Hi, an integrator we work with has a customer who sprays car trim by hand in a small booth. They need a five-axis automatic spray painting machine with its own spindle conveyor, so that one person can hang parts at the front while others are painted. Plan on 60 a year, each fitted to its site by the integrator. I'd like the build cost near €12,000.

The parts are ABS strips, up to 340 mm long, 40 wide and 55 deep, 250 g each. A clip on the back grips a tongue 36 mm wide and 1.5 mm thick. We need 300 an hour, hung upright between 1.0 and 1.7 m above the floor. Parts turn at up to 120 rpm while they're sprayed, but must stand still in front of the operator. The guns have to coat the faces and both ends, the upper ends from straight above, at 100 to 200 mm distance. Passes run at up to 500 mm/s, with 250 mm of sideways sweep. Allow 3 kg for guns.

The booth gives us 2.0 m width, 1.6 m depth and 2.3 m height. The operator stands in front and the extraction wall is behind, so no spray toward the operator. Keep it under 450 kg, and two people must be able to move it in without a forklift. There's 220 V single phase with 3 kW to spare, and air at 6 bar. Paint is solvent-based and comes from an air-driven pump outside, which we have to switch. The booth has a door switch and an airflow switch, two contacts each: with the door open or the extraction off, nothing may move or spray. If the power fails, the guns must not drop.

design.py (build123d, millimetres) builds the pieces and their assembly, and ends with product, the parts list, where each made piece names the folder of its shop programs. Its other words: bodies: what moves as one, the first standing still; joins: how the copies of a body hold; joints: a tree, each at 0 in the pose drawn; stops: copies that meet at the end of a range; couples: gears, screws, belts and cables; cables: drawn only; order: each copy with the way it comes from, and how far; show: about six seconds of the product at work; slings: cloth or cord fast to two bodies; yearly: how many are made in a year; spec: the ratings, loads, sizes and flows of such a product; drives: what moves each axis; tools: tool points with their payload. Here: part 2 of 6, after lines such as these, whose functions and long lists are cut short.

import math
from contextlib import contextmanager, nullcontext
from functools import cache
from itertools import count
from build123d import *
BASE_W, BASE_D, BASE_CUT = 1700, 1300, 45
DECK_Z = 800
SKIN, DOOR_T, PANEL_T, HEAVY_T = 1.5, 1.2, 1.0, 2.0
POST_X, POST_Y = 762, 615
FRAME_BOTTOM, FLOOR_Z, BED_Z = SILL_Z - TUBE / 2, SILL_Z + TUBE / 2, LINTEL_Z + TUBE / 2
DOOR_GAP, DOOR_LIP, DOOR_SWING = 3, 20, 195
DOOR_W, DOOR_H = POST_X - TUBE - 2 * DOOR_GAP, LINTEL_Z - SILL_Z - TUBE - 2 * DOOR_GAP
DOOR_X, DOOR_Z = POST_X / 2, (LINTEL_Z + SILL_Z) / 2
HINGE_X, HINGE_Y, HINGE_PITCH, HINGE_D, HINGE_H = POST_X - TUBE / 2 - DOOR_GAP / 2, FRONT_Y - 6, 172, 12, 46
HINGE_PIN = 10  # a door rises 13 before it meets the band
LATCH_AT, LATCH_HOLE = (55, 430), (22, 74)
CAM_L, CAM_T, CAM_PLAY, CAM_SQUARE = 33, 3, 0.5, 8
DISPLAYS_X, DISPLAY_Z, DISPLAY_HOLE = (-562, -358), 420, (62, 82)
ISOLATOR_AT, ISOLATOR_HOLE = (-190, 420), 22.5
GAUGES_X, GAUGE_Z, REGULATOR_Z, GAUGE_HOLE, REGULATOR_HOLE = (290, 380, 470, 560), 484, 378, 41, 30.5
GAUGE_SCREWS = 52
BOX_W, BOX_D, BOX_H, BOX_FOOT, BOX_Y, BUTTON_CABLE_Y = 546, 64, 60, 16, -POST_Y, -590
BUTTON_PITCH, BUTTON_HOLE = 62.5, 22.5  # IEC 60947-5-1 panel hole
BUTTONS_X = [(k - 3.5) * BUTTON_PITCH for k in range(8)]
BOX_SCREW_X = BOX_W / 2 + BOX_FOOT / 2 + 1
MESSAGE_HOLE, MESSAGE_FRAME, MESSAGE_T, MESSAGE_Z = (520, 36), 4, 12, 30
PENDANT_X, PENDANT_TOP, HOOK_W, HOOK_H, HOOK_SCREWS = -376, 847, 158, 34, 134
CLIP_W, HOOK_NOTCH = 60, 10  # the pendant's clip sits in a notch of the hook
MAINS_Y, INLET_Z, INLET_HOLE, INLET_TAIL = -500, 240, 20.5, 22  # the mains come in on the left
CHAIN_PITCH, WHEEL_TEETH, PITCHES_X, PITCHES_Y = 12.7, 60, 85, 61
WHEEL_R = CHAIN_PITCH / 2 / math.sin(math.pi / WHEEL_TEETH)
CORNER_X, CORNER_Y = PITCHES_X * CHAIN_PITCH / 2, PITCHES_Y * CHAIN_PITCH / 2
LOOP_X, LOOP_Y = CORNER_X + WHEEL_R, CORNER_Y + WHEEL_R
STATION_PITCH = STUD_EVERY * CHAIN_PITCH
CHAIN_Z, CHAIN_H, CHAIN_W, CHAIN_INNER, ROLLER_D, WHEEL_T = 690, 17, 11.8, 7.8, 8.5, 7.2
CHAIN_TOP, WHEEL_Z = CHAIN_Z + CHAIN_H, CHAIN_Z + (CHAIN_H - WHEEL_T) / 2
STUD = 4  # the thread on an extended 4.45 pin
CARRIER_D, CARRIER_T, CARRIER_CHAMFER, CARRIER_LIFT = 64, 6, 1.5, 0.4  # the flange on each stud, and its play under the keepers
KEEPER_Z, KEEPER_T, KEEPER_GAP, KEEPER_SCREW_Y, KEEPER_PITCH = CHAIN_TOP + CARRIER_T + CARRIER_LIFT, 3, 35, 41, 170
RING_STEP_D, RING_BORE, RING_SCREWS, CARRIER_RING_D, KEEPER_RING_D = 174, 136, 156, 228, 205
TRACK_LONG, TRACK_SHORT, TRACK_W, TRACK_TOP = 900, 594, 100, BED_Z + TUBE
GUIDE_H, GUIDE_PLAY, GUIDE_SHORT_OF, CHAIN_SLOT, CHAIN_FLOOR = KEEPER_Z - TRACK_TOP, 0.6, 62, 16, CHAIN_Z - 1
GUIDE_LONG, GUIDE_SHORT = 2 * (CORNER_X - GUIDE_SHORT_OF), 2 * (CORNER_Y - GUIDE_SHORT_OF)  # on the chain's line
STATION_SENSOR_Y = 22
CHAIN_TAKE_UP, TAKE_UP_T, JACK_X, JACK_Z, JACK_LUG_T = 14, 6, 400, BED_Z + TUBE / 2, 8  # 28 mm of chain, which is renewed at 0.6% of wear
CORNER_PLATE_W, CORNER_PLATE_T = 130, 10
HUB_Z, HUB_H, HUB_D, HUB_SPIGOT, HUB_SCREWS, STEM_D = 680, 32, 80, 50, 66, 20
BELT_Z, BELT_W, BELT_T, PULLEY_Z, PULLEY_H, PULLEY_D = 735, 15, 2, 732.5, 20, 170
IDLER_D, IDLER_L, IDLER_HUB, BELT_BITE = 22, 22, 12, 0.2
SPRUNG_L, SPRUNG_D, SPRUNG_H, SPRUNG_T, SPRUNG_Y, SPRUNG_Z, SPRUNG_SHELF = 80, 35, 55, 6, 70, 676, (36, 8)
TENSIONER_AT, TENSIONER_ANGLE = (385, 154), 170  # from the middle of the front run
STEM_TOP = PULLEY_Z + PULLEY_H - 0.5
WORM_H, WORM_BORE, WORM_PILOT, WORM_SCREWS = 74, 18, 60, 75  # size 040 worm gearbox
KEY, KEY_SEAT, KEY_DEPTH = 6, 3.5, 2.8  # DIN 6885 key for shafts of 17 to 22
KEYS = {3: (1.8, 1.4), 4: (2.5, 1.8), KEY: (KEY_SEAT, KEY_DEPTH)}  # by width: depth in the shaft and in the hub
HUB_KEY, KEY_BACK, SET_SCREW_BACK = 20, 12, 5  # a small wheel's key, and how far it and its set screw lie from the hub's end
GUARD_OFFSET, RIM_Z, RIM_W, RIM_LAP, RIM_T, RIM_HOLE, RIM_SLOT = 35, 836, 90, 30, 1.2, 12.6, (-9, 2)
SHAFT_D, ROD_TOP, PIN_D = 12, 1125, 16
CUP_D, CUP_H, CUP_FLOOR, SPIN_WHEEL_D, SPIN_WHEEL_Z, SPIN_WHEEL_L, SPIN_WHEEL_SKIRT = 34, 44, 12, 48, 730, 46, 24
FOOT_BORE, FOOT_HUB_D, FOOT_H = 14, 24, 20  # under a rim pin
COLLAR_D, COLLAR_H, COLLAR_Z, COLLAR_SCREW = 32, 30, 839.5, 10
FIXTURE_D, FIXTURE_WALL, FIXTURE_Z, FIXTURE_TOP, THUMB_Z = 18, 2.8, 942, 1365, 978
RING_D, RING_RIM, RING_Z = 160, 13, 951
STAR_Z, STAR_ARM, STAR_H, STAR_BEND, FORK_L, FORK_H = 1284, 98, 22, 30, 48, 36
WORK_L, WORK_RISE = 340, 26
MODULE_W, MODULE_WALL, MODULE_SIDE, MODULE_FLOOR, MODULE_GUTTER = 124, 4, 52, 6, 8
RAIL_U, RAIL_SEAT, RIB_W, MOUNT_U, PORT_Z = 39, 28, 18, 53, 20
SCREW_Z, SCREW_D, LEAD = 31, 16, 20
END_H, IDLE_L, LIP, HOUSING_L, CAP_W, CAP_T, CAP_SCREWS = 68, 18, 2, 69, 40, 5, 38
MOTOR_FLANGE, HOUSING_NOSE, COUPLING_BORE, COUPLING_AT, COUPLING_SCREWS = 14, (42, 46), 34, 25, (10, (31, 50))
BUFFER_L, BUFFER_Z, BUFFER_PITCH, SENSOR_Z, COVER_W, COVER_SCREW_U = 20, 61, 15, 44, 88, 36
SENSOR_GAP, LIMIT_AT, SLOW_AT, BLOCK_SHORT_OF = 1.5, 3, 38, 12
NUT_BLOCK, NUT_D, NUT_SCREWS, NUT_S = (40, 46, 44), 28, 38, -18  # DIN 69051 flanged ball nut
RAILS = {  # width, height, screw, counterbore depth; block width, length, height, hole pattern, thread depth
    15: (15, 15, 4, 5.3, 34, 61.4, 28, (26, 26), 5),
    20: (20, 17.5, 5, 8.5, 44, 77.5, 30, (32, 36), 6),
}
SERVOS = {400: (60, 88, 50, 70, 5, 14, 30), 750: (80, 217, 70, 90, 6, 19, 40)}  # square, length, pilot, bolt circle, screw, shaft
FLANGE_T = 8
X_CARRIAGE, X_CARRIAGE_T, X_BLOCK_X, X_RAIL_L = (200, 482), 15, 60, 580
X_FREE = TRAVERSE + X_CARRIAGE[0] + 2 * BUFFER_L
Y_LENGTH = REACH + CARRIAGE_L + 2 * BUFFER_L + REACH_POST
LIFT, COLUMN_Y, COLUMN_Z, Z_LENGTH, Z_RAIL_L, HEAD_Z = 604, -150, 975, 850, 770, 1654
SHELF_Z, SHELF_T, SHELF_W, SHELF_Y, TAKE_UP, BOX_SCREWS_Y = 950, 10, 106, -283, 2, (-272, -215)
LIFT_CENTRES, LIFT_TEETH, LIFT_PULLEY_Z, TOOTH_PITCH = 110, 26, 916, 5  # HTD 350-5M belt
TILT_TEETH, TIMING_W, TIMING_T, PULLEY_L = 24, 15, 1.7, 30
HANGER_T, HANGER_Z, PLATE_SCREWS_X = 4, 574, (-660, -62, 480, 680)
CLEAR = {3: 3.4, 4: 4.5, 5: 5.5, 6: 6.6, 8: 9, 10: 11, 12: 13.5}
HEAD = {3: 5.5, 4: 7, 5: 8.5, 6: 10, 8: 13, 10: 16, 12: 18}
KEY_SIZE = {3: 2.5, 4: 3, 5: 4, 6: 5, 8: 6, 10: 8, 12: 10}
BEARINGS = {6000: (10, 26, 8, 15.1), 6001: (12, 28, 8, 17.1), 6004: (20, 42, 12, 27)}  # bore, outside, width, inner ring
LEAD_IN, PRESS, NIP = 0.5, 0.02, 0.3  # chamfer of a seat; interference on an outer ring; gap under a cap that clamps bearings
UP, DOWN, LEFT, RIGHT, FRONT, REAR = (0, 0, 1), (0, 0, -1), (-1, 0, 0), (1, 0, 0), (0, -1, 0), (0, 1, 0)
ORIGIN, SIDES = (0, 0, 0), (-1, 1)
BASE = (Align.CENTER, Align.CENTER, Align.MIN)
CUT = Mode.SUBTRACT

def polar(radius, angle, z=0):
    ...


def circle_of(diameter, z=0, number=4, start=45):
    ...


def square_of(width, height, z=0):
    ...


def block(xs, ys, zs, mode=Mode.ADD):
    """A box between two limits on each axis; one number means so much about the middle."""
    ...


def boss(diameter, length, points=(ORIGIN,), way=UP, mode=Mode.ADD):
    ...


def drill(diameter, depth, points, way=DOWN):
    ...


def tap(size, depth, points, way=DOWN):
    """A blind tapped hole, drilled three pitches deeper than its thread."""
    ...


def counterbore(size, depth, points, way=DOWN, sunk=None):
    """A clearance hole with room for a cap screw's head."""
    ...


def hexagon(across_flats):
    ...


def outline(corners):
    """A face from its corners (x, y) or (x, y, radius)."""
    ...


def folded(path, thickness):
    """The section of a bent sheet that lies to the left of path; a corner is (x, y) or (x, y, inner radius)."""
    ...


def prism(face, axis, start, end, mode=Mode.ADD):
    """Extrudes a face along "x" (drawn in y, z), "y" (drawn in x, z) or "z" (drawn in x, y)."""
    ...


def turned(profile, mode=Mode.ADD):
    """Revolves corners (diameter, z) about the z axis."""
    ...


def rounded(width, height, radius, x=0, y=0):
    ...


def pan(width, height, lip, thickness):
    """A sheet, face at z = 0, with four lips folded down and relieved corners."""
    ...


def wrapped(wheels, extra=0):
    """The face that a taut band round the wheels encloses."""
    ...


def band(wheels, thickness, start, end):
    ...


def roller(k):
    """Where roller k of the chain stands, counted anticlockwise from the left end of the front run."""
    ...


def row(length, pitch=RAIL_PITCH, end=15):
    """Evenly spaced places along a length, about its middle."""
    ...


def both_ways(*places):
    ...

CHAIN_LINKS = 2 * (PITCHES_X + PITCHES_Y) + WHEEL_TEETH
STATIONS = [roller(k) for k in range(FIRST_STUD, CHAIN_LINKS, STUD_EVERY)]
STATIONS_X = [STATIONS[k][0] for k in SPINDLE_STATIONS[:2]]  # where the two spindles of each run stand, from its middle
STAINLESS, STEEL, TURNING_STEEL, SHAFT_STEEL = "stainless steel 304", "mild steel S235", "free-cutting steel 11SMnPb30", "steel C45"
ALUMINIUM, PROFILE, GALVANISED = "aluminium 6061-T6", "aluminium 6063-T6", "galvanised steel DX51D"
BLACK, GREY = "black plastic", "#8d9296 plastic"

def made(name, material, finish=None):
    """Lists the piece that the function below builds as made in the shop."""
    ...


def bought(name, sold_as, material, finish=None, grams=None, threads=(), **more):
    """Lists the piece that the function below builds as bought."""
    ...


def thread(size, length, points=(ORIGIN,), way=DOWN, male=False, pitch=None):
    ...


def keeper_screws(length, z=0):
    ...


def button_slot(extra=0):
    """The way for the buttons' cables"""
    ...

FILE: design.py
# ---------------------------------------------------------------- doors and what they carry


def on_door(side, x, z):
    """A point of the machine's front, in the coordinates of the door on that side."""
    return (x - side * DOOR_X, z - DOOR_Z, 0)


def door(side):
    pan(DOOR_W, DOOR_H, DOOR_LIP, DOOR_T)
    prism(rounded(*LATCH_HOLE, 1, *on_door(side, side * LATCH_AT[0], LATCH_AT[1])[:2]), "z", -DOOR_T, 0, CUT)


@made("Left door", STAINLESS)
def make_left_door():
    with BuildPart() as part:
        door(-1)
        for x in DISPLAYS_X:
            prism(rounded(*DISPLAY_HOLE, 1, *on_door(-1, x, DISPLAY_Z)[:2]), "z", -DOOR_T, 0, CUT)
        drill(ISOLATOR_HOLE, DOOR_T, [on_door(-1, *ISOLATOR_AT)])
    return part.part


@made("Right door", STAINLESS)
def make_right_door():
    with BuildPart() as part:
        door(1)
        drill(GAUGE_HOLE, DOOR_T, [on_door(1, x, GAUGE_Z) for x in GAUGES_X])
        drill(CLEAR[3], DOOR_T, [on_door(1, x + u, GAUGE_Z + v) for x in GAUGES_X for u, v, _ in circle_of(GAUGE_SCREWS, 0, 3, 90)])
        drill(REGULATOR_HOLE, DOOR_T, [on_door(1, x, REGULATOR_Z) for x in GAUGES_X])
    return part.part


HINGE = f"weld-on stainless lift-off hinge 46 x 12 with a pin {HINGE_PIN} long"


def knuckle(side, start, end):
    """A drop-shaped half whose flat lies on the sheet at that side."""
    boss(HINGE_D, end - start, [(0, 0, start)])
    block((0, side * HINGE_D / 2), (0, HINGE_D / 2), (start, end))


def hinge_pin(side):
    with BuildPart() as part:
        knuckle(side, -HINGE_H / 2, 0)
        boss(6, HINGE_PIN)
    return part.part


def hinge_eye(side):
    with BuildPart() as part:
        knuckle(-side, 0, HINGE_H / 2)
        drill(6.1, HINGE_PIN + 1, [ORIGIN], UP)
    return part.part


@bought("Left hinge pin", f"{HINGE}, left hand", STAINLESS)
def make_left_hinge_pin():
    return hinge_pin(-1)


@bought("Left hinge eye", f"{HINGE}, left hand", STAINLESS)
def make_left_hinge_eye():
    return hinge_eye(-1)


@bought("Right hinge pin", f"{HINGE}, right hand", STAINLESS)
def make_right_hinge_pin():
    return hinge_pin(1)


@bought("Right hinge eye", f"{HINGE}, right hand", STAINLESS)
def make_right_hinge_eye():
    return hinge_eye(1)


def snap_in(hole, depth, sheet=DOOR_T):
    """The case of a device that snaps into a cut-out of a sheet, with a barbed tongue at each end."""
    width, height = hole[0] - 0.4, hole[1] - 0.4
    prism(rounded(width, height, 1), "z", -depth, 0)
    for side in SIDES:
        edge = side * height / 2
        prism(outline([(edge, -sheet), (edge + side * 0.7, -sheet), (edge, -sheet - 6)]), "x", -5, 5)


LATCH = "flush push-button cabinet latch with quarter-turn handle, snap-in"
CAM_DEPTH = DOOR_LIP + HANGER_T + CAM_PLAY  # behind the door stop


@bought("Door latch", LATCH, "zinc", "chrome", 90)
def make_door_latch():
    with BuildPart() as part:
        snap_in(LATCH_HOLE, CAM_DEPTH - 0.1)
        prism(rounded(28, 82, 3), "z", 0, 3)
        block(16, (-32, -14), (2, 3), CUT)
        drill(14.1, CAM_DEPTH + 3, [(0, 0, 3)])
    return part.part


@bought("Latch handle", LATCH, "zinc", "chrome", 30, thread(6, 10, [(0, 0, 0.2 - CAM_DEPTH - CAM_T)], UP))
def make_latch_handle():
    with BuildPart() as part:
        block(18, (-10, 34), (3, 4.5))
        boss(14, CAM_DEPTH + 3, [(0, 0, 3)], DOWN)
        block(CAM_SQUARE, CAM_SQUARE, (0.2 - CAM_DEPTH - CAM_T, -CAM_DEPTH))
        drill(6, 10, [(0, 0, 0.2 - CAM_DEPTH - CAM_T)], UP)
    return part.part


@bought("Latch cam", "flat cam 33 mm for an 8 mm square spindle", "steel", "zinc steel")
def make_latch_cam():
    with BuildPart() as part:
        prism(rounded(CAM_L + 9, 18, 6, (9 - CAM_L) / 2), "z", 0, CAM_T)
        block(CAM_SQUARE + 0.1, CAM_SQUARE + 0.1, (0, CAM_T), CUT)
    return part.part


@bought("Latch button", LATCH, "ABS", "#c0281e plastic")
def make_latch_button():
    with BuildPart() as part:
        block(16, (-32, -14), (2, 5))
    return part.part


DISPLAY = "digital speed setter 24 V with LED display, snap-in"


@bought("Speed display", DISPLAY, "ABS", BLACK, 90)
def make_speed_display():
    with BuildPart() as part:
        snap_in(DISPLAY_HOLE, 28)
        prism(rounded(68, 88, 3), "z", 0, 6)
        block(40, (16, 32), (5, 6), CUT)
        for x in (-18, 0, 18):
            for y in (0, -14):
                prism(rounded(13, 9, 2, x, y), "z", 6, 7.5)
        boss(15, 10, [(0, -31, 6)])
    return part.part


@bought("Display window", DISPLAY, "acrylic", "#e0202a plastic")
def make_display_window():
    with BuildPart() as part:
        block(40, (16, 32), (5, 6.2))
    return part.part


ISOLATOR = "rotary isolator 2 poles 230 V 25 A, 22 mm hole"


@bought("Isolator", ISOLATOR, "PC V0", "#aeb6c8 plastic", 140, thread(22, 12, male=True, pitch=1.5))
def make_isolator():
    with BuildPart() as part:
        prism(rounded(62, 62, 4), "z", 0, 7)
        boss(22, 12, way=DOWN)
        boss(19, 40, [(0, 0, -12)], DOWN)
    return part.part


@bought("Isolator knob", ISOLATOR, "PC V0", "#1f3aa0 plastic")
def make_isolator_knob():
    with BuildPart() as part:
        boss(34, 8, [(0, 0, 7)])
        prism(rounded(11, 46, 4, 0, -4), "z", 15, 31)
    return part.part


GAUGE = "panel pressure gauge 40 mm, 0 to 10 bar, front flange"


@bought("Gauge", GAUGE, STAINLESS, "chrome", 85)
def make_gauge():
    with BuildPart() as part:
        turned([(0, -36), (10, -36), (10, -22), (40, -22), (40, 0), (46, 0), (46, 4), (43, 7), (40, 7), (40, 4), (0, 4)])
        boss(10, 1.5, circle_of(GAUGE_SCREWS, 0, 3, 90))
        drill(CLEAR[3], 1.5, circle_of(GAUGE_SCREWS, 0, 3, 90), UP)
    return part.part


@bought("Gauge dial", GAUGE, "ABS", "white plastic")
def make_gauge_dial():
    with BuildPart() as part:
        boss(40, 1, [(0, 0, 4)])
        drill(5, 1, [(0, 0, 5)])
        with Locations((0, 0, 5)):
            with PolarLocations(16.5, 11, -45, 297):
                Box(4, 0.8, 0.6, mode=CUT)
    return part.part


@bought("Gauge needle", GAUGE, "ABS", BLACK)
def make_gauge_needle():
    with BuildPart() as part:
        boss(5, 2.2, [(0, 0, 4)])
        prism(Rot(0, 0, 135) * outline([(-5, -1.2), (15, -0.3), (15, 0.3), (-5, 1.2)]), "z", 5, 6)
    return part.part


@bought("Regulator", "manifold air regulator G1/4, supply right through, outlet at the back, 0.5 to 8 bar, M30 panel neck", "zinc", BLACK, 190, thread(30, 12, [(0, 0, -DOOR_T)], UP, True, 1.5))
def make_regulator():
    with BuildPart() as part:
        prism(rounded(42, 42, 5), "z", -44, -DOOR_T)
        turned([(0, -DOOR_T), (30, -DOOR_T), (30, 12 - DOOR_T), (22, 12 - DOOR_T), (22, 16), (27, 16), (26, 46, 3), (0, 46)])
        drill(3, 26, circle_of(28, 46, 10))
        boss(14, 66, [(-33, 0, -28)], RIGHT)
    return part.part


def ring_nut(size, outside, height):
    with BuildPart() as part:
        boss(outside, height)
        drill(size, height, [ORIGIN], UP)
        drill(3, height, circle_of(outside + 1, 0, 12), UP)
    return part.part


@bought("Regulator nut", "panel nut M30 x 1.5", "POM", "#c8403a plastic", threads=thread(30, 8, way=UP, pitch=1.5))
def make_regulator_nut():
    return ring_nut(30, 39, 8)


@bought("Button nut", "panel nut M22 x 1.5", "PA6", BLACK, threads=thread(22, 6, way=UP, pitch=1.5))
def make_button_nut():
    return ring_nut(22, 30, 6)


@bought("Gland nut", "lock nut M20 x 1.5", "PA6", BLACK, threads=thread(20, 6, way=UP, pitch=1.5))
def make_gland_nut():
    with BuildPart() as part:
        prism(hexagon(26), "z", 0, 6)
        drill(20, 6, [ORIGIN], UP)
    return part.part


@bought("Gland", "cable gland M20 x 1.5", "PA6", BLACK, threads=thread(20, 10, male=True, pitch=1.5))
def make_gland():
    with BuildPart() as part:
        turned([(12.5, -10), (20, -10), (20, 0), (22, 0), (22, 18), (16, 24), (12.5, 24)])
        prism(hexagon(24), "z", 0, 5)
        drill(12.5, 5, [ORIGIN], UP)
    return part.part


@bought("Mains inlet", "mains inlet plug 250 V 20 A, live, neutral and earth, M20 neck", "PA6 V0", BLACK, 45, thread(20, 10, male=True, pitch=1.5))
def make_mains_inlet():
    with BuildPart() as part:
        turned([(0, -INLET_TAIL), (17, -INLET_TAIL), (17, -10), (20, -10), (20, 0), (28, 0), (28, 3), (24, 3), (24, 18), (19, 18), (19, 5), (0, 5)])
        boss(3, 11, circle_of(10, 5, 3, 90))
    return part.part


@bought("Booth socket", "panel socket 24 V, four poles, IP67, M20 neck", "PA6 V0", BLACK, 25, thread(20, 10, male=True, pitch=1.5))
def make_booth_socket():
    with BuildPart() as part:
        turned([(0, -INLET_TAIL), (15, -INLET_TAIL), (15, -10), (20, -10), (20, 0), (26, 0), (26, 3), (16, 3), (16, 14), (0, 14)])
        drill(1.5, 9, circle_of(8, 14, 4, 45))
    return part.part


@bought("Grommet", "oval cable grommet for a 24 x 9 slot", "rubber EPDM", "black rubber")
def make_grommet():
    with BuildPart() as part:
        for extra, start, end in ((1.6, -SKIN - 0.8, -SKIN), (0, -SKIN, 0), (1.6, 0, 0.8)):
            prism(button_slot(extra), "z", start, end)
        prism(button_slot(-2), "z", -SKIN - 0.8, 0.8, CUT)
    return part.part


# ---------------------------------------------------------------- button box and pendant


@made("Button box", STAINLESS)
def make_button_box():
    with BuildPart() as part:
        prism(folded([(BOX_D / 2, -BOX_H), (BOX_D / 2, 0), (-BOX_D / 2, 0), (-BOX_D / 2, -BOX_H)], SKIN), "x", SKIN - BOX_W / 2, BOX_W / 2 - SKIN)
        drill(BUTTON_HOLE, SKIN, [(x, 0, 0) for x in BUTTONS_X])
        prism(rounded(*MESSAGE_HOLE, 1, 0, MESSAGE_Z - BOX_H), "y", -BOX_D / 2, SKIN - BOX_D / 2, CUT)
    return part.part


MESSAGE = "LED message display 24 V, one line, snap-in"


@bought("Message display", MESSAGE, "aluminium", grams=260)
def make_message_display():
    with BuildPart() as part:
        snap_in(MESSAGE_HOLE, MESSAGE_T, SKIN)
        prism(rounded(*[size + 2 * MESSAGE_FRAME for size in MESSAGE_HOLE], 2), "z", 0, 2)
        block(*MESSAGE_HOLE, (0.5, 2), CUT)
    return part.part


@bought("Message window", MESSAGE, "acrylic", "#54302c plastic")
def make_message_window():
    with BuildPart() as part:
        block(*MESSAGE_HOLE, (0.5, 1.5))
    return part.part


@made("Button box end", STAINLESS)
def make_button_box_end():
    with BuildPart() as part:
        prism(folded([(-SKIN, BOX_H), (-SKIN, 0), (BOX_FOOT + 1, 0)], SKIN), "y", -BOX_D / 2, BOX_D / 2)
        drill(CLEAR[4], SKIN, [(BOX_SCREW_X - BOX_W / 2, 0, 0)], UP)
    return part.part


NECK = thread(22, 12, male=True, pitch=1.5)
START, STOP, SELECTOR = "mushroom start button 22 mm, 24 V", "emergency stop button 22 mm, two NC contacts, 24 V", "selector switch 22 mm, 24 V"


def mushroom():
    with BuildPart() as part:
        turned([(0, 11), (22, 11), (24, 18), (34, 22), (34, 28, 2), (0, 30)])
    return part.part


def bezel():
    """The bezel, neck and contact block of a 22 mm panel control."""
    with BuildPart() as part:
        turned([(0, -46), (19, -46), (19, -12), (22, -12), (22, 0), (29, 0), (29, 8), (26, 11), (0, 11)])
    return part.part


@bought("Start button", START, "zinc", "chrome", 60, NECK)
def make_start_button():
    return bezel()


@bought("Start cap", START, "ABS", "#1c7a4a plastic")
def make_start_cap():
    return mushroom()


@bought("Stop button", STOP, "zinc", "chrome", 70, NECK)
def make_stop_button():
    return bezel()


@bought("Stop cap", STOP, "ABS", "#c81e32 plastic")
def make_stop_cap():
    return mushroom()


@bought("Selector", SELECTOR, "zinc", "chrome", 55, NECK)
def make_selector():
    return bezel()


@bought("Selector knob", SELECTOR, "ABS", BLACK)
def make_selector_knob():
    with BuildPart() as part:
        boss(24, 5, [(0, 0, 11)])
        prism(rounded(25, 8, 3), "z", 16, 27)
    return part.part


@made("Pendant hook", STAINLESS)
def make_pendant_hook():
    with BuildPart() as part:
        prism(folded([(0, HOOK_H), (0, 0), (48, 0)], SKIN), "x", -HOOK_W / 2, HOOK_W / 2)
        prism(rounded(CLIP_W + 2, 2 * HOOK_NOTCH, 1, 0, HOOK_H), "y", 0, SKIN, CUT)
        drill(CLEAR[4], SKIN, [(x, BASE_D / 2 - POST_Y, 0) for x in both_ways(HOOK_SCREWS / 2)], UP)
    return part.part


PENDANT = "teach pendant with 3.5 inch screen, keypad and back clip, 24 V"
PENDANT_T, SCREEN, KEYPAD = 44, (70, 54, -46), (62, 88, -137)  # width, height, middle below the top


@bought("Pendant", PENDANT, "ABS", "#cfc8a8 plastic", 480)
def make_pendant():
    """Its back is z = 0 and its top y = 0."""
    with BuildPart() as part:
        half = [(39, -192, 10), (43, -98, 20), (51, -84, 12), (51, 0, 9)]
        prism(outline(half + [(-x, y, r) for x, y, r in half[::-1]]), "z", 0, PENDANT_T)
        fillet(part.faces().sort_by(Axis.Z)[-1].edges(), 5)
        for width, height, y in (SCREEN, KEYPAD):
            prism(rounded(width, height, 3, 0, y), "z", PENDANT_T - 2, PENDANT_T, CUT)
        lip = DECK_Z + HOOK_H - HOOK_NOTCH - PENDANT_TOP
        prism(outline([(lip + 5, 0), (lip + 5, -6), (lip - 16, -6), (lip - 16, -SKIN), (lip, -SKIN), (lip, 0)]), "x", -CLIP_W / 2, CLIP_W / 2)
    return part.part


@bought("Pendant screen", PENDANT, "acrylic", "#dcd8ff plastic")
def make_pendant_screen():
    with BuildPart() as part:
        prism(rounded(*SCREEN[:2], 3, 0, SCREEN[2]), "z", PENDANT_T - 2, PENDANT_T - 1)
    return part.part


@bought("Pendant keypad", PENDANT, "PC", "#7f8c86 plastic")
def make_pendant_keypad():
    with BuildPart() as part:
        prism(rounded(*KEYPAD[:2], 3, 0, KEYPAD[2]), "z", PENDANT_T - 2, PENDANT_T - 1)
        with Locations((0, KEYPAD[2], PENDANT_T - 1)):
            with GridLocations(14, 13.5, 4, 6):
                Box(11, 10, 1, align=BASE)
    return part.part


@bought("Pendant plug", PENDANT, "PA6", BLACK)
def make_pendant_plug():
    with BuildPart() as part:
        prism(outline([(-16, -192), (16, -192), (15, -212), (7, -219), (-7, -219), (-15, -212)]), "z", 14, 30)
    return part.part


# ---------------------------------------------------------------- standard parts


@cache
def make_cap_screw(size, length):
    with BuildPart() as part:
        turned([(0, -length), (size - 1, -length), (size, 0.5 - length), (size, 0), (HEAD[size], 0), (HEAD[size], size * 0.9), (HEAD[size] * 0.9, size), (0, size)])
        prism(hexagon(KEY_SIZE[size]), "z", size * 0.45, size, CUT)
    return part.part


@cache
def make_button_screw(size, length):
    with BuildPart() as part:
        head, height = 1.9 * size, 0.55 * size
        turned([(0, -length), (size - 1, -length), (size, 0.5 - length), (size, 0), (head, 0), (head, 0.15 * height), (0.9 * head, 0.4 * height), (0.41 * head, height), (0, height)])
        prism(hexagon(KEY_SIZE[size] - 0.5 - 0.5 * (size > 4)), "z", 0.3 * height, height, CUT)
    return part.part


@cache
def make_set_screw(size, length):
    with BuildPart() as part:
        turned([(0, -length), (size - 1.2, -length), (size, 0.6 - length), (size, 0), (0, 0)])
        prism(hexagon(size / 2), "z", -0.39 * length, 0, CUT)
    return part.part


def nut(size, across_flats, height):
    with BuildPart() as part:
        prism(hexagon(across_flats), "z", 0, height)
        drill(size, height, [ORIGIN], UP)
    return part.part


def sleeve(bore, outside, length):
    with BuildPart() as part:
        turned([(bore, 0), (outside, 0), (outside, length), (bore, length)])
    return part.part


@bought("Nut M3", "ISO4032 M3", "steel", "zinc steel")
def make_nut_m3():
    return nut(3, 5.5, 2.4)


@bought("Washer M12", "ISO7089 M12", "steel", "zinc steel")
def make_washer_m12():
    return sleeve(13, 24, 2.5)


@bought("Sensor nut", "ISO4035 M8x1", STAINLESS)
def make_sensor_nut():
    return nut(8, 13, 4)


@bought("Weld nut", "hexagon weld nut DIN 929 M5", STAINLESS, threads=thread(5, 4, way=UP))
def make_weld_nut():
    return nut(5, 10, 4)


@bought("End washer", "large washer ISO 7093 M8, 24 x 2", "steel", "zinc steel")
def make_end_washer():
    return sleeve(8.4, 24, 2)


def inner_ring(number):
    bore, _, width, ring = BEARINGS[number]
    return sleeve(bore, ring, width)


def outer_ring(number):
    _, outside, width, ring = BEARINGS[number]
    return sleeve(ring + 0.4, outside, width)


@bought("Bearing 6000 inner", "BEARING 6000-2RS", "steel")
def make_bearing_6000_inner():
    return inner_ring(6000)


@bought("Bearing 6000 outer", "BEARING 6000-2RS", "steel", "blackened steel")
def make_bearing_6000_outer():
    return outer_ring(6000)


@bought("Bearing 6001 inner", "BEARING 6001-2RS", "steel")
def make_bearing_6001_inner():
    return inner_ring(6001)


@bought("Bearing 6001 outer", "BEARING 6001-2RS", "steel", "blackened steel")
def make_bearing_6001_outer():
    return outer_ring(6001)


@bought("Bearing 6004 inner", "BEARING 6004-2RS", "steel")
def make_bearing_6004_inner():
    return inner_ring(6004)


@bought("Bearing 6004 outer", "BEARING 6004-2RS", "steel", "blackened steel")
def make_bearing_6004_outer():
    return outer_ring(6004)


@bought("Bearing 7001 inner", "angular contact ball bearing 7001 DF, 12 x 28 x 8", "steel")
def make_bearing_7001_inner():
    return inner_ring(6001)


@bought("Bearing 7001 outer", "angular contact ball bearing 7001 DF, 12 x 28 x 8", "steel", "blackened steel")
def make_bearing_7001_outer():
    return outer_ring(6001)


# ---------------------------------------------------------------- chain loop

SPIN_WHEELS = [(i * CORNER_X, j * CORNER_Y, PULLEY_D / 2) for i, j in ((1, -1), (1, 1), (-1, 1), (-1, -1))]


@bought("Conveyor chain", "roller chain 08B-1, 352 pitches of 12.7, every 11th pin extended and threaded M4", "steel", "blackened steel", 3200,
        thread(STUD, 7, [(x, y, CHAIN_H) for x, y in STATIONS], UP, True))
def make_conveyor_chain():
    with BuildPart() as part:
        wheels, plate = [(x, y, WHEEL_R - CHAIN_W / 2) for x, y, _ in SPIN_WHEELS], (CHAIN_H - CHAIN_INNER) / 2
        band(wheels, CHAIN_W, 0, plate)
        band(wheels, CHAIN_W, CHAIN_H - plate, CHAIN_H)
        boss(ROLLER_D, CHAIN_INNER, [(*roller(k), plate) for k in range(CHAIN_LINKS)])
        boss(STUD, 7, [(x, y, CHAIN_H) for x, y in STATIONS])
    return part.part


def ring_screws(z):
    return circle_of(RING_SCREWS, z, 6, 30)


@bought("Chain wheel", "plate sprocket 08B-1, 60 teeth, bored 50, drilled and tapped", "steel", "blackened steel", threads=thread(5, WHEEL_T, ring_screws(WHEEL_T)))
def make_chain_wheel():
    with BuildPart() as part:
        step, teeth = 360 / WHEEL_TEETH, []
        for k in range(WHEEL_TEETH):
            for radius, share, root in ((4, -0.43, 0), (-4.4, -0.27, 3.6), (-4.4, 0.27, 3.6), (4, 0.43, 0)):
                teeth.append((*polar(WHEEL_R + radius, (k + share) * step)[:2], root * 0.9))
        prism(outline(teeth), "z", 0, WHEEL_T)
        drill(HUB_SPIGOT + 0.05, WHEEL_T, [ORIGIN], UP)
        drill(CLEAR[6], WHEEL_T, circle_of(HUB_SCREWS), UP)
        drill(50, WHEEL_T, circle_of(150, 0, 6, 0), UP)
        drill(5, WHEEL_T, ring_screws(WHEEL_T))
    return part.part


CARRIER_RING_H = KEEPER_Z - WHEEL_Z - WHEEL_T


@made("Carrier ring", ALUMINIUM)
def make_carrier_ring():
    """It turns with a chain wheel, and bears the carriers' flanges round the corner."""
    ledge = CHAIN_TOP - 0.1 - WHEEL_Z - WHEEL_T
    with BuildPart() as part:
        turned([(RING_BORE, 0), (CARRIER_RING_D, 0), (CARRIER_RING_D, ledge), (RING_STEP_D, ledge), (RING_STEP_D, CARRIER_RING_H), (RING_BORE, CARRIER_RING_H)])
        drill(CLEAR[5], CARRIER_RING_H, ring_screws(CARRIER_RING_H))
    return part.part


@made("Keeper ring", STAINLESS)
def make_keeper_ring():
    """Holds the flanges down on the carrier ring."""
    with BuildPart() as part:
        boss(KEEPER_RING_D, KEEPER_T)
        drill(RING_BORE, KEEPER_T, [ORIGIN], UP)
        drill(CLEAR[5], KEEPER_T, ring_screws(KEEPER_T))
    return part.part


def hub(inside):
    """The flange and spigot under a chain wheel; inside is the bore, from the top down."""
    flange = WHEEL_Z - HUB_Z
    turned([(HUB_D - 1, 0), (HUB_D, LEAD_IN), (HUB_D, flange), (HUB_SPIGOT, flange), (HUB_SPIGOT, HUB_H - LEAD_IN), (HUB_SPIGOT - 1, HUB_H), *inside])
    drill(6, flange, circle_of(HUB_SCREWS, flange))


def plain_bore(diameter, length):
    return [(diameter + 1, length), (diameter, length - LEAD_IN), (diameter, LEAD_IN), (diameter + 1, 0)]


def key_width(diameter):
    return 3 if diameter <= 10 else 4 if diameter <= 12 else KEY


def keyway(length, bore=STEM_D):
    block((0, bore / 2 + KEYS[key_width(bore)][1]), key_width(bore), (0, length), CUT)


@made("Idler hub", TURNING_STEEL, "blackened steel")
def make_idler_hub():
    outside, width = BEARINGS[6004][1] - PRESS, BEARINGS[6004][2]
    with BuildPart() as part:
        hub([(outside + 1, HUB_H), (outside, HUB_H - LEAD_IN), (outside, HUB_H - width), (36, HUB_H - width), (36, width), (outside, width), (outside, LEAD_IN), (outside + 1, 0)])
    return part.part


@made("Drive hub", TURNING_STEEL, "blackened steel")
def make_drive_hub():
    with BuildPart() as part:
        hub(plain_bore(STEM_D, HUB_H))
        keyway(HUB_H)
    return part.part


def flat_pulley(inside):
    rim = PULLEY_D + 4
    turned([(rim, 0), (rim, 2), (PULLEY_D, 2), (PULLEY_D, PULLEY_H - 2), (rim, PULLEY_H - 2), (rim, PULLEY_H), *inside])


@made("Idler pulley", ALUMINIUM)
def make_idler_pulley():
    outside, width = BEARINGS[6004][1] - PRESS, BEARINGS[6004][2]
    with BuildPart() as part:
        flat_pulley([(36, PULLEY_H), (36, width), (outside, width), (outside, LEAD_IN), (outside + 1, 0)])
    return part.part


@made("Drive pulley", ALUMINIUM)
def make_drive_pulley():
    with BuildPart() as part:
        flat_pulley(plain_bore(STEM_D, PULLEY_H))
        keyway(PULLEY_H)
    return part.part


@made("Short spacer", TURNING_STEEL, "blackened steel")
def make_short_spacer():
    return sleeve(STEM_D + 0.2, 26, HUB_H - 2 * BEARINGS[6004][2])


@made("Long spacer", TURNING_STEEL, "blackened steel")
def make_long_spacer():
    return sleeve(STEM_D + 0.2, 26, PULLEY_Z - HUB_Z - HUB_H)


def stem(foot):
    """The 20 mm stem that carries a chain wheel and a pulley, from its shoulder at z = 0, on a foot."""
    top = STEM_TOP - HUB_Z
    turned([*foot, (26, 0), (STEM_D - 0.02, 0), (STEM_D - 0.02, top - LEAD_IN), (STEM_D - 1.02, top), (0, top)])
    tap(8, 18, [(0, 0, top)])


@made("Corner axle", SHAFT_STEEL, "blackened steel")
def make_corner_axle():
    bottom = BED_Z + CORNER_PLATE_T + TAKE_UP_T - HUB_Z
    with BuildPart() as part:
        stem([(0, bottom), (39, bottom), (40, bottom + LEAD_IN), (40, -3), (26, -3)])
        tap(12, 19, [(0, 0, bottom)], UP)
    return part.part


WORM_KEY_Z, HUB_KEY_Z, PULLEY_KEY_Z, LONG_KEY, SHORT_KEY = BED_Z - WORM_H / 2, HUB_Z + HUB_H / 2, PULLEY_Z + PULLEY_H / 2 - 1, 28, 16


def key_shape(length, diameter, z, mode=Mode.ADD):
    """A key in its seat on the +x side of a shaft."""
    width = key_width(diameter)
    floor = diameter / 2 - KEYS[width][0]
    prism(rounded(width, length, width / 2, 0, z), "x", floor, floor + width, mode)


def drive_shaft(key_z, key_length):
    bottom, collar = BED_Z - WORM_H - HUB_Z, BED_Z + 4 - HUB_Z
    with BuildPart() as part:
        stem([(0, bottom + 0.5), (WORM_BORE - 1.02, bottom + 0.5), (WORM_BORE - 0.02, bottom + 1), (WORM_BORE - 0.02, collar), (26, collar)])
        tap(8, 18, [(0, 0, bottom + 0.5)], UP)
        key_shape(LONG_KEY, WORM_BORE, WORM_KEY_Z - HUB_Z, CUT)
        key_shape(key_length, STEM_D, key_z - HUB_Z, CUT)
    return part.part


@made("Index shaft", SHAFT_STEEL, "blackened steel")
def make_index_shaft():
    return drive_shaft(HUB_KEY_Z, LONG_KEY)


@made("Spin shaft", SHAFT_STEEL, "blackened steel")
def make_spin_shaft():
    return drive_shaft(PULLEY_KEY_Z, SHORT_KEY)


def key(length, width=KEY):
    with BuildPart() as part:
        prism(rounded(width, length, width / 2), "x", 0, width)
    return part.part


@bought("Key 3", "parallel key DIN 6885 A 3 x 3 x 20", "steel")
def make_key_3():
    return key(HUB_KEY, 3)


@bought("Key 4", "parallel key DIN 6885 A 4 x 4 x 20", "steel")
def make_key_4():
    return key(HUB_KEY, 4)


@bought("Key 6", "parallel key DIN 6885 A 6 x 6 x 20", "steel")
def make_key_6():
    return key(HUB_KEY)


@bought("Long key", "parallel key DIN 6885 A 6 x 6 x 28", "steel")
def make_long_key():
    return key(LONG_KEY)


@bought("Short key", "parallel key DIN 6885 A 6 x 6 x 16", "steel")
def make_short_key():
    return key(SHORT_KEY)


WORM = "servo gear motor 400 W 1.27 N m 3000 rpm with 17-bit encoder and size 040 worm gearbox 50:1"


@bought("Worm gear motor", WORM, "aluminium", "#4a6f9a paint", 3500, thread(6, 12, circle_of(WORM_SCREWS)))
def make_worm_gear_motor():
    """Its mounting face is z = 0; the motor points to the front."""
    with BuildPart() as part:
        prism(rounded(122, 100, 12, 11), "z", 2 - WORM_H, 0)
        boss(WORM_PILOT, 2.5)
        block((10, 70), (-70, -50), (-67, -7))
        prism(Pos(40, -37) * rounded(60, 60, 9), "y", -182, -70)
        drill(30.2, WORM_H + 3, [(0, 0, 2.5)])
        drill(6, 12, circle_of(WORM_SCREWS))
    return part.part


@bought("Worm output", WORM, "steel")
def make_worm_output():
    with BuildPart() as part:
        turned([(WORM_BORE, -WORM_H), (30, -WORM_H), (30, 4), (WORM_BORE, 4)])
        block((0, WORM_BORE / 2 + KEY_DEPTH), KEY, (-WORM_H, 4), CUT)
    return part.part


def mitred(length, near, far):
    """A strip of a run between two distances inside the chain; both ends slant at 45 degrees round the chain wheels."""
    return outline([(near - length / 2, near), (length / 2 - near, near), (length / 2 - far, far), (far - length / 2, far)])


def chain_guide(length, track_length, sensor=False):
    """The carriers' flanges slide in the wide slot, and the chain hangs from them in the narrow one; +y is inside the loop."""
    ledge = CHAIN_TOP - TRACK_TOP
    with BuildPart() as part:
        prism(mitred(length, -TRACK_W / 2, TRACK_W / 2), "z", 0, GUIDE_H)
        block(length + TRACK_W, CARRIER_D + GUIDE_PLAY, (ledge, GUIDE_H), CUT)
        block(length + TRACK_W, CHAIN_SLOT, (CHAIN_FLOOR - TRACK_TOP, ledge), CUT)
        drill(CLEAR[6], GUIDE_H, keeper_screws(track_length, GUIDE_H))  # wide, to line it up and to let it grow
        if sensor:
            drill(CLEAR[10], ledge, [(STATIONS_X[0], STATION_SENSOR_Y, ledge)])
    return part.part


@made("Long guide", "HDPE", "#e8e6dc plastic")
def make_long_guide():
    return chain_guide(GUIDE_LONG, TRACK_LONG, True)


@made("Short guide", "HDPE", "#e8e6dc plastic")
def make_short_guide():
    return chain_guide(GUIDE_SHORT, TRACK_SHORT)


def keeper(length, track_length, side):
    """Screwed through the guide to the track, it laps the flanges by 13 mm: a spindle can't lift or tip."""
    with BuildPart() as part:
        prism(mitred(length, *sorted((side * KEEPER_GAP / 2, side * TRACK_W / 2))), "z", 0, KEEPER_T)
        drill(CLEAR[4], KEEPER_T, [p for p in keeper_screws(track_length) if p[1] * side > 0], UP)
    return part.part


@made("Long inner keeper", STAINLESS)
def make_long_inner_keeper():
    return keeper(GUIDE_LONG, TRACK_LONG, 1)


@made("Long outer keeper", STAINLESS)
def make_long_outer_keeper():
    return keeper(GUIDE_LONG, TRACK_LONG, -1)


@made("Short inner keeper", STAINLESS)
def make_short_inner_keeper():
    return keeper(GUIDE_SHORT, TRACK_SHORT, 1)


@made("Short outer keeper", STAINLESS)
def make_short_outer_keeper():
    return keeper(GUIDE_SHORT, TRACK_SHORT, -1)

# The spin belt runs on rollers only. At each of the six rear and side stations a sprung roller presses it on the spindle's wheel
# with 50 N, which gives 0.7 N m; a tensioner on the slack side keeps 150 N in it, so the drive pulley passes 270 N for their 180 N.
# At the two front stations the same arms press rubber pads on the wheels, and the fixtures stand still to be loaded.
RUNS = [Pos(0, -LOOP_Y), Pos(LOOP_X, 0) * Rot(0, 0, 90), Pos(0, LOOP_Y) * Rot(0, 0, 180), Pos(-LOOP_X, 0) * Rot(0, 0, 270)]
TENSIONER = RUNS[0] * Pos(*TENSIONER_AT)
ARM_TIP = Pos(SPRUNG_L, 0, SPRUNG_H)


def station_arm(run, x):
    """Where the sprung arm of the station at x stands, and the angle at which its roller or pad meets the wheel."""
    across = (SPIN_WHEEL_D + IDLER_D) / 2 + BELT_T * (run > 0) - BELT_BITE - SPRUNG_Y
    along = math.copysign(math.sqrt(SPRUNG_L**2 - across**2), x)
    return RUNS[run] * Pos(x - along, SPRUNG_Y), math.degrees(math.atan2(across, along))


def arm_tip(place, angle):
    return place * Rot(0, 0, angle) * ARM_TIP


@bought("Sprung arm", "rubber-sprung tensioner arm 80 long with a back stop, 0 to 135 N, set by turning its body", "steel", "#2f5d8a paint", 330)
def make_sprung_arm():
    with BuildPart() as part:
        boss(SPRUNG_D, SPRUNG_H)
        prism(wrapped([(0, 0, SPRUNG_D / 2 - 1), (SPRUNG_L, 0, 9)]), "z", SPRUNG_H - SPRUNG_T, SPRUNG_H)
        counterbore(8, SPRUNG_H, [(0, 0, SPRUNG_H)])
        drill(CLEAR[6], SPRUNG_T, [(SPRUNG_L, 0, SPRUNG_H)])
    return part.part


IDLER = "belt idler roller 22 x 20 with two sealed ball bearings, on an M6 hub"


@bought("Idler core", IDLER, "steel", threads=thread(6, 14, way=UP))
def make_idler_core():
    with BuildPart() as part:
        turned([(6, 0), (IDLER_HUB + 4, 0), (IDLER_HUB + 4, 1.3), (IDLER_HUB, 1.3), (IDLER_HUB, IDLER_L - 0.4), (IDLER_HUB + 4, IDLER_L - 0.4), (IDLER_HUB + 4, IDLER_L), (0, IDLER_L), (0, 14), (6, 14)])
    return part.part


@bought("Idler roller", IDLER, "steel")
def make_idler_roller():
    with BuildPart() as part:
        turned([(IDLER_HUB + 0.1, 1.5), (IDLER_D, 1.5), (IDLER_D, IDLER_L - 0.5), (IDLER_HUB + 0.1, IDLER_L - 0.5)])
    return part.part


@bought("Brake pad", "rubber bumper 22 x 22 with an M6 steel insert", "rubber NBR", "black rubber", threads=thread(6, 14, way=UP))
def make_brake_pad():
    with BuildPart() as part:
        turned([(6, 0), (IDLER_D, 0), (IDLER_D, IDLER_L), (0, IDLER_L), (0, 14), (6, 14)])
    return part.part


@bought("Spin belt", "flat power belt 15 x 2, polyester core with rubber on both faces, spliced in place", "rubber NBR", "#2c6e49 plastic")
def make_spin_belt():
    centre = lambda *arm: tuple(arm_tip(*arm).position)[:2]
    wheels = [(*centre(TENSIONER, TENSIONER_ANGLE), -IDLER_D / 2 - BELT_T), SPIN_WHEELS[0]]
    for run, pulley in enumerate(SPIN_WHEELS[1:], 1):
        wheels += [*[(*centre(*station_arm(run, x)), IDLER_D / 2) for x in STATIONS_X], pulley]
    with BuildPart() as part:
        band(wheels, BELT_T, 0, BELT_W)
    return part.part


def carrier_flange():
    """The corners (diameter, z) of the flange that runs in the guides, from below."""
    edge = CARRIER_D - 2 * CARRIER_CHAMFER
    return [(edge, 0), (CARRIER_D, CARRIER_CHAMFER), (CARRIER_D, CARRIER_T - CARRIER_CHAMFER), (edge, CARRIER_T)]


@made("Pin foot", "acetal (POM)", "white plastic")
def make_pin_foot():
    with BuildPart() as part:
        turned([*carrier_flange(), (FOOT_HUB_D, CARRIER_T), (FOOT_HUB_D, FOOT_H), *plain_bore(FOOT_BORE - 0.03, FOOT_H)])
    return part.part


@made("Rim pin", TURNING_STEEL, "zinc steel")
def make_rim_pin():
    shoulder = RIM_Z - CHAIN_TOP
    top = shoulder + 2 * RIM_T + 0.4
    with BuildPart() as part:
        spigot = FOOT_BORE + 0.05
        turned([(0, 0), (spigot - 1, 0), (spigot, LEAD_IN), (spigot, FOOT_H), (PIN_D, FOOT_H), (PIN_D, shoulder), (SHAFT_D, shoulder), (SHAFT_D, top), (0, top)])
        tap(STUD, 9, [ORIGIN], UP)
        tap(6, 11, [(0, 0, top)])
    return part.part


@made("Rim plate", STAINLESS)
def make_rim_plate():
    with BuildPart() as part:
        prism(rounded(STATION_PITCH + 2 * RIM_LAP, RIM_W, 10, STATION_PITCH / 2), "z", 0, RIM_T)
        drill(RIM_HOLE, RIM_T, [ORIGIN], UP)
        slot = rounded(RIM_HOLE + RIM_SLOT[1] - RIM_SLOT[0], RIM_HOLE, RIM_HOLE / 2, STATION_PITCH + sum(RIM_SLOT) / 2)
        prism(slot, "z", 0, RIM_T, CUT)  # for the shorter chord round a corner and for the chain's wear
    return part.part


@bought("Rim screw", "cap screw M6 x 9 with captive 26 mm washer", STAINLESS, threads=thread(6, 9, male=True))
def make_rim_screw():
    with BuildPart() as part:
        turned([(0, -9), (5, -9), (6, -8.5), (6, 0), (26, 0), (26, 1.5), (10, 1.5), (10, 7), (9, 7.5), (0, 7.5)])
        prism(hexagon(5), "z", 4, 7.5, CUT)
    return part.part


# ---------------------------------------------------------------- spindles and fixtures


@made("Spindle cup", TURNING_STEEL, "zinc steel")
def make_spindle_cup():
    """Its flange takes the spindle's weight and tilt to the guides; the chain's stud only draws it along."""
    outside = BEARINGS[6001][1] - PRESS / 2  # a light press, since the rod is tight too; the bearings have C3 clearance
    with BuildPart() as part:
        turned([(STUD, 0), *carrier_flange(), (CUP_D, CARRIER_T), (CUP_D, CUP_H), (outside + 1, CUP_H), (outside, CUP_H - LEAD_IN), (outside, CUP_FLOOR),
                (22, CUP_FLOOR), (22, CUP_FLOOR - 3), (STUD, CUP_FLOOR - 3)])
    return part.part


@made("Cup spacer", TURNING_STEEL, "blackened steel")
def make_cup_spacer():
    return sleeve(23, 27.8, CUP_H - CUP_FLOOR - 2 * BEARINGS[6001][2])


@made("Rod spacer", TURNING_STEEL, "blackened steel")
def make_rod_spacer():
    return sleeve(SHAFT_D + 0.2, 16, CUP_H - CUP_FLOOR - 2 * BEARINGS[6001][2])


def bar_profile(length, diameter):
    """A ground shaft with a 15 degree lead at each end."""
    return [(diameter - 0.5, 0), (diameter, 1), (diameter, length - 1), (diameter - 0.5, length)]


def round_bar(length, diameter=SHAFT_D, keys=()):
    with BuildPart() as part:
        turned([(0, 0), *bar_profile(length, diameter), (0, length)])
        for z in keys:
            key_shape(HUB_KEY, diameter, z, CUT)
    return part.part


ROD_D = SHAFT_D + PRESS / 2  # m5, tight in its bearings


@made("Spindle rod", STAINLESS)
def make_spindle_rod():
    return round_bar(ROD_TOP - CHAIN_TOP - CUP_FLOOR, ROD_D)


WHEEL_SCREW_Z = SPIN_WHEEL_L - 8


@made("Spindle wheel", ALUMINIUM)
def make_spindle_wheel():
    """A bell over the cup: the belt presses close above the flange, and no paint gets to the bearings."""
    rim, skirt, bore = SPIN_WHEEL_SKIRT + 6, SPIN_WHEEL_SKIRT, SHAFT_D + 0.03
    with BuildPart() as part:
        turned([(CUP_D + 2, 0), (SPIN_WHEEL_D, 0), (SPIN_WHEEL_D, rim), (26, rim), (26, SPIN_WHEEL_L), *plain_bore(bore, SPIN_WHEEL_L)[:2], (bore, skirt), (CUP_D + 2, skirt)])
        drill(5, 13, [(13, 0, WHEEL_SCREW_Z)], LEFT)
    return part.part


@made("Neck sleeve", "acetal (POM)", "white plastic")
def make_neck_sleeve():
    """Loose on the rod, it runs between the guards' lips and carries the rim plates."""
    return sleeve(SHAFT_D + 0.2, PIN_D + 1, RIM_Z - SPIN_WHEEL_Z - SPIN_WHEEL_L - 0.1)


@made("Collar", "PA6", "#cfd08a plastic")
def make_collar():
    with BuildPart() as part:
        turned([(COLLAR_D, 0), (COLLAR_D, COLLAR_H - 8), (COLLAR_D - 10, COLLAR_H), *plain_bore(SHAFT_D + 0.2, COLLAR_H)])
        drill(5, COLLAR_D / 2, [(COLLAR_D / 2, 0, COLLAR_SCREW)], LEFT)
    return part.part


@made("Fixture tube", STAINLESS)
def make_fixture_tube():
    with BuildPart() as part:
        turned([(d, z) for d, z in ((FIXTURE_D, 0), (FIXTURE_D, FIXTURE_TOP - FIXTURE_Z), (FIXTURE_D - 2 * FIXTURE_WALL, FIXTURE_TOP - FIXTURE_Z), (FIXTURE_D - 2 * FIXTURE_WALL, 0))])
        drill(CLEAR[5], FIXTURE_D / 2, [(FIXTURE_D / 2, 0, THUMB_Z - FIXTURE_Z)], LEFT)
    return part.part


@bought("Tube plug", "ribbed plug for 18 mm tube", "LDPE", "#b8babc plastic")
def make_tube_plug():
    bore = FIXTURE_D - 2 * FIXTURE_WALL
    with BuildPart() as part:
        ribs = [corner for z in (-9, -6, -3) for corner in ((bore - 1.5, z - 1), (bore + 0.08, z), (bore + 0.08, z + 0.5), (bore - 1.5, z + 0.5))]
        turned([(0, -10), *ribs, (bore - 1.5, 0), (FIXTURE_D, 0), (FIXTURE_D - 2, 1.5), (0, 1.5)])
    return part.part


@made("Fixture ring", STAINLESS)
def make_fixture_ring():
    with BuildPart() as part:
        with BuildSketch() as windows:
            Circle(RING_D / 2 - RING_RIM)
            Rectangle(RING_D, 12, mode=CUT)
            Rectangle(12, RING_D, mode=CUT)
            Circle(18, mode=CUT)
            fillet(windows.vertices(), 3)
        boss(RING_D, SKIN)
        extrude(windows.sketch, amount=SKIN, mode=CUT)
        drill(FIXTURE_D + 0.3, SKIN, [ORIGIN], UP)
    return part.part


FORK = Pos(STAR_ARM, FIXTURE_D / 2) * Rot(0, 0, STAR_BEND)


@made("Fixture arm", STAINLESS)
def make_fixture_arm():
    """Welded along the side of the tube; a part slips on the two prongs of its fork."""
    tip = (FORK * Pos(FORK_L, 0)).position
    with BuildPart() as part:
        prism(folded([(-6, FIXTURE_D / 2), (STAR_ARM, FIXTURE_D / 2), (tip.X, tip.Y)], SKIN), "z", -FORK_H / 2, FORK_H / 2)
        for side in SIDES:
            block((-6, STAR_ARM - 12), (0, FIXTURE_D), (side * STAR_H / 2, side * FORK_H / 2), CUT)
        extrude(FORK * Plane.XZ.offset(1) * rounded(54, FORK_H - 10, 12, FORK_L), amount=SKIN + 2, dir=polar(1, 90 + STAR_BEND), mode=CUT)
    return part.part


@bought("Workpiece", "moulded car trim with fixing clip, 340 long, as supplied for painting", "ABS", "#c4c6cc paint", prop=True)
def make_workpiece():
    """A bowed channel, open toward the spindle, whose clip grips the fork."""
    with BuildPart() as part:
        sections = []
        for share in (-1, -0.5, 0, 0.5, 1):
            nose, half, back = FORK_L + 9 - 16 * share**2, 20 - 4 * share**2, FORK_L - 46 + 12 * share**2
            channel = folded([(back, -half), (nose, 2 - half, 6), (nose, half - 2, 6), (back, half)], 2.5)
            sections.append(Pos(0, 0, WORK_RISE + share * WORK_L / 2) * channel)
        loft(sections)
        block((FORK_L - 16, FORK_L + 7), (-3, SKIN + 3), FORK_H + 6)
        block((FORK_L - 16, FORK_L), (0.02, SKIN - 0.02), FORK_H + 0.4, CUT)
    return part.part


# ---------------------------------------------------------------- slides: y runs to the drive end, z out of the base


def rail_section(size, play=0):
    width, height = RAILS[size][:2]
    half = [(width / 2 + play, 0), (width / 2 + play, 0.3 * height), (width / 2 - 2 + play, 0.45 * height), (width / 2 - 2 + play, 0.6 * height - play),
            (width / 2 + play, 0.75 * height - play), (width / 2 + play, height + play)]
    return outline(half + [(-x, z) for x, z in half[::-1]])


def rail(size, length):
    _, height, screw, sunk = RAILS[size][:4]
    with BuildPart() as part:
        prism(rail_section(size), "y", -length / 2, length / 2)
        counterbore(screw, height, [(0, y, height) for y in row(length)], sunk=sunk)
    return part.part


def block_holes(size):
    return square_of(*RAILS[size][7], RAILS[size][6])


def rail_block(size):
    screw, _, width, length, height, _, depth = RAILS[size][2:]
    with BuildPart() as part:
        block(width, length - 22, (4.4, height))
        block(width - 1, length, (4.4, height - 1))
        prism(rail_section(size, 0.04), "y", -length / 2, length / 2, CUT)
        drill(screw, depth, block_holes(size))
    return part.part


@bought("Traverse rail", "profile rail size 20, HGR20 x 580", "steel")
def make_traverse_rail():
    return rail(20, X_RAIL_L)


@bought("Reach rail", f"profile rail size 15, HGR15 x {Y_LENGTH}", "steel")
def make_reach_rail():
    return rail(15, Y_LENGTH)


@bought("Lift rail", f"profile rail size 15, HGR15 x {Z_RAIL_L}", "steel")
def make_lift_rail():
    return rail(15, Z_RAIL_L)


@bought("Rail block 20", "profile rail ball block size 20, HGH20CA", "steel", grams=300, threads=thread(5, RAILS[20][8], block_holes(20)))
def make_rail_block_20():
    return rail_block(20)


@bought("Rail block 15", "profile rail ball block size 15, HGH15CA", "steel", grams=180, threads=thread(4, RAILS[15][8], block_holes(15)))
def make_rail_block_15():
    return rail_block(15)


THRUST_PAIR, REACH_NOSE = 2 * BEARINGS[6001][2], MOTOR_FLANGE - HOUSING_L


def ball_screw(free, end, keyed=False):
    """Along z, with the thrust bearings' shoulder at z = 0; the ends come machined from the supplier."""
    free -= NIP
    with BuildPart() as part:
        turned([(0, -free - 8), (9, -free - 8), (10, -free - 7.5), (10, 1 - free), (SCREW_D, 1 - free), (SCREW_D, 0), (12, 0), (12, THRUST_PAIR + 9),
                (10, THRUST_PAIR + 9), (10, end - LEAD_IN), (9, end), (0, end)])
        if keyed:
            key_shape(HUB_KEY, 10, end - PULLEY_L + KEY_BACK, CUT)
    return part.part


def ball_nut():
    with BuildPart() as part:
        boss(48, 10, way=DOWN)
        block(40, 48, (-10, 0), Mode.INTERSECT)
        boss(NUT_D - 0.02, NUT_BLOCK[1])
        drill(SCREW_D + 0.08, 10 + NUT_BLOCK[1], [(0, 0, -10)], UP)
        drill(CLEAR[5], 10, circle_of(NUT_SCREWS))
    return part.part


JOURNAL = thread(12, 9, [(0, 0, THRUST_PAIR)], UP, True, 1.0)
X_SCREW, Y_SCREW, Z_SCREW = (f"rolled ball screw 16 x 20 lead with flanged nut, {length} between bearings" for length in (X_FREE, Y_LENGTH + REACH_NOSE, Z_LENGTH))


@bought("Traverse screw", X_SCREW, "steel", threads=JOURNAL)
def make_traverse_screw():
    return ball_screw(X_FREE, COUPLING_AT + 13)


@bought("Traverse nut", X_SCREW, "steel")
def make_traverse_nut():
    return ball_nut()


@bought("Reach screw", Y_SCREW, "steel", threads=JOURNAL)
def make_reach_screw():
    return ball_screw(Y_LENGTH + REACH_NOSE, COUPLING_AT + 13)


@bought("Reach nut", Y_SCREW, "steel")
def make_reach_nut():
    return ball_nut()


@bought("Lift screw", Z_SCREW, "steel", threads=JOURNAL)
def make_lift_screw():
    return ball_screw(Z_LENGTH, COLUMN_Z - LIFT_PULLEY_Z + NIP, True)


@bought("Lift nut", Z_SCREW, "steel")
def make_lift_nut():
    return ball_nut()


@bought("Lock nut", "ball screw lock nut RN12, M12 x 1", "steel", "blackened steel", threads=thread(12, 8, way=UP, pitch=1.0))
def make_lock_nut():
    with BuildPart() as part:
        boss(16.5, 2)
        prism(hexagon(17), "z", 2, 8)
        drill(12, 8, [ORIGIN], UP)
    return part.part


@bought("Coupling", "disc coupling 30 x 32 with clamp hubs, bores 10 and 14, 8 N m", "aluminium", grams=55)
def make_coupling():
    with BuildPart() as part:
        turned([(10, 0), (30, 0), (30, 12), (26, 12), (26, 20), (30, 20), (30, 32), (14, 32), (14, 12.5), (10, 12.5)])
    return part.part


def servo_case(watts):
    """Its flange's face is z = 0, and the shaft points to +z."""
    square, length, pilot, bolts, screw, shaft, _ = SERVOS[watts]
    cap = 36 if watts == 750 else 22
    with BuildPart() as part:
        prism(rounded(square, square, 5), "z", cap - length, 0)
        for x, y, _ in square_of(square, square):
            reach = square - bolts / math.sqrt(2) + HEAD[screw] + 2
            prism(rounded(reach, reach, HEAD[screw] / 2 + 1, x, y), "z", -length, -FLANGE_T, CUT)
        turned([(0, -length), (square - 22, -length), (square - 18, 2 - length), (square - 18, cap - length), (0, cap - length)])  # encoder
        block((square / 2, square / 2 + 9), 22, (cap + 8 - length, cap + 34 - length))  # keyed sockets
        boss(pilot, 3)
        drill(CLEAR[screw], FLANGE_T, circle_of(bolts))
        drill(shaft + 0.1, 86, [(0, 0, 3)])
        drill(0.56 * square + 1, 56, [(0, 0, -17)])
    return part.part


def servo_rotor(watts, key_at=None):
    square, *_, shaft, reach = SERVOS[watts]
    with BuildPart() as part:
        turned([(0, -82), (shaft, -82), (shaft, -72.9), (0.56 * square, -72.9), (0.56 * square, -17.1), (shaft, -17.1), (shaft, reach - LEAD_IN), (shaft - 1, reach), (0, reach)])
        if key_at:
            key_shape(HUB_KEY, shaft, key_at, CUT)
    return part.part


SERVO_400 = "AC servo motor 400 W 220 V 1.27 N m 3000 rpm, short body, with 17-bit encoder"
SERVO_750 = "AC servo motor 750 W 220 V 2.39 N m 3000 rpm with 17-bit encoder and 24 V brake 3.2 N m"


@bought("Slide motor", SERVO_400, "aluminium", "black paint", 950)
def make_slide_motor():
    return servo_case(400)


@bought("Slide rotor", SERVO_400, "steel", grams=400)
def make_slide_rotor():
    return servo_rotor(400)


@bought("Lift motor", SERVO_750, "aluminium", "black paint", 2700)
def make_lift_motor():
    return servo_case(750)


@bought("Lift rotor", SERVO_750, "steel", grams=800)
def make_lift_rotor():
    return servo_rotor(750, SHELF_Z + SHELF_T - LIFT_PULLEY_Z - PULLEY_L + KEY_BACK)


def module_section():
    edge, rib = MODULE_W / 2, (RAIL_U - RIB_W / 2, RAIL_U + RIB_W / 2)
    half = [(30, 1), (31, 0), (edge, 0, 2), (edge, MODULE_SIDE, 1), (edge - MODULE_WALL, MODULE_SIDE, 1), (edge - MODULE_WALL, MODULE_GUTTER, 0.5),
            (rib[1], MODULE_GUTTER, 0.5), (rib[1], RAIL_SEAT, 0.5), (rib[0], RAIL_SEAT, 0.5), (rib[0], MODULE_FLOOR, 2)]
    return outline(half + [(-x, *rest) for x, *rest in half[::-1]])


def module_body(length):
    """The extrusion, from y = -length to 0, with its ends tapped."""
    prism(module_section(), "y", -length, 0)
    for y, way in ((0, FRONT), (-length, REAR)):
        tap(6, 13, [(u, y, PORT_Z) for u in both_ways(RAIL_U)], way)


def rail_holes(free, length):
    return [(u, length / 2 - free + y, RAIL_SEAT) for u in both_ways(RAIL_U) for y in row(length)]


def sensor_places(free, idle_post, drive_post):
    """Along a module, from its drive end; the sensors see the steel of the nearest rail block."""
    marks = [BUFFER_L + BLOCK_SHORT_OF + before for before in (LIMIT_AT, SLOW_AT)]
    return [-drive_post - s for s in marks] + [s + idle_post - free for s in marks[::-1]]
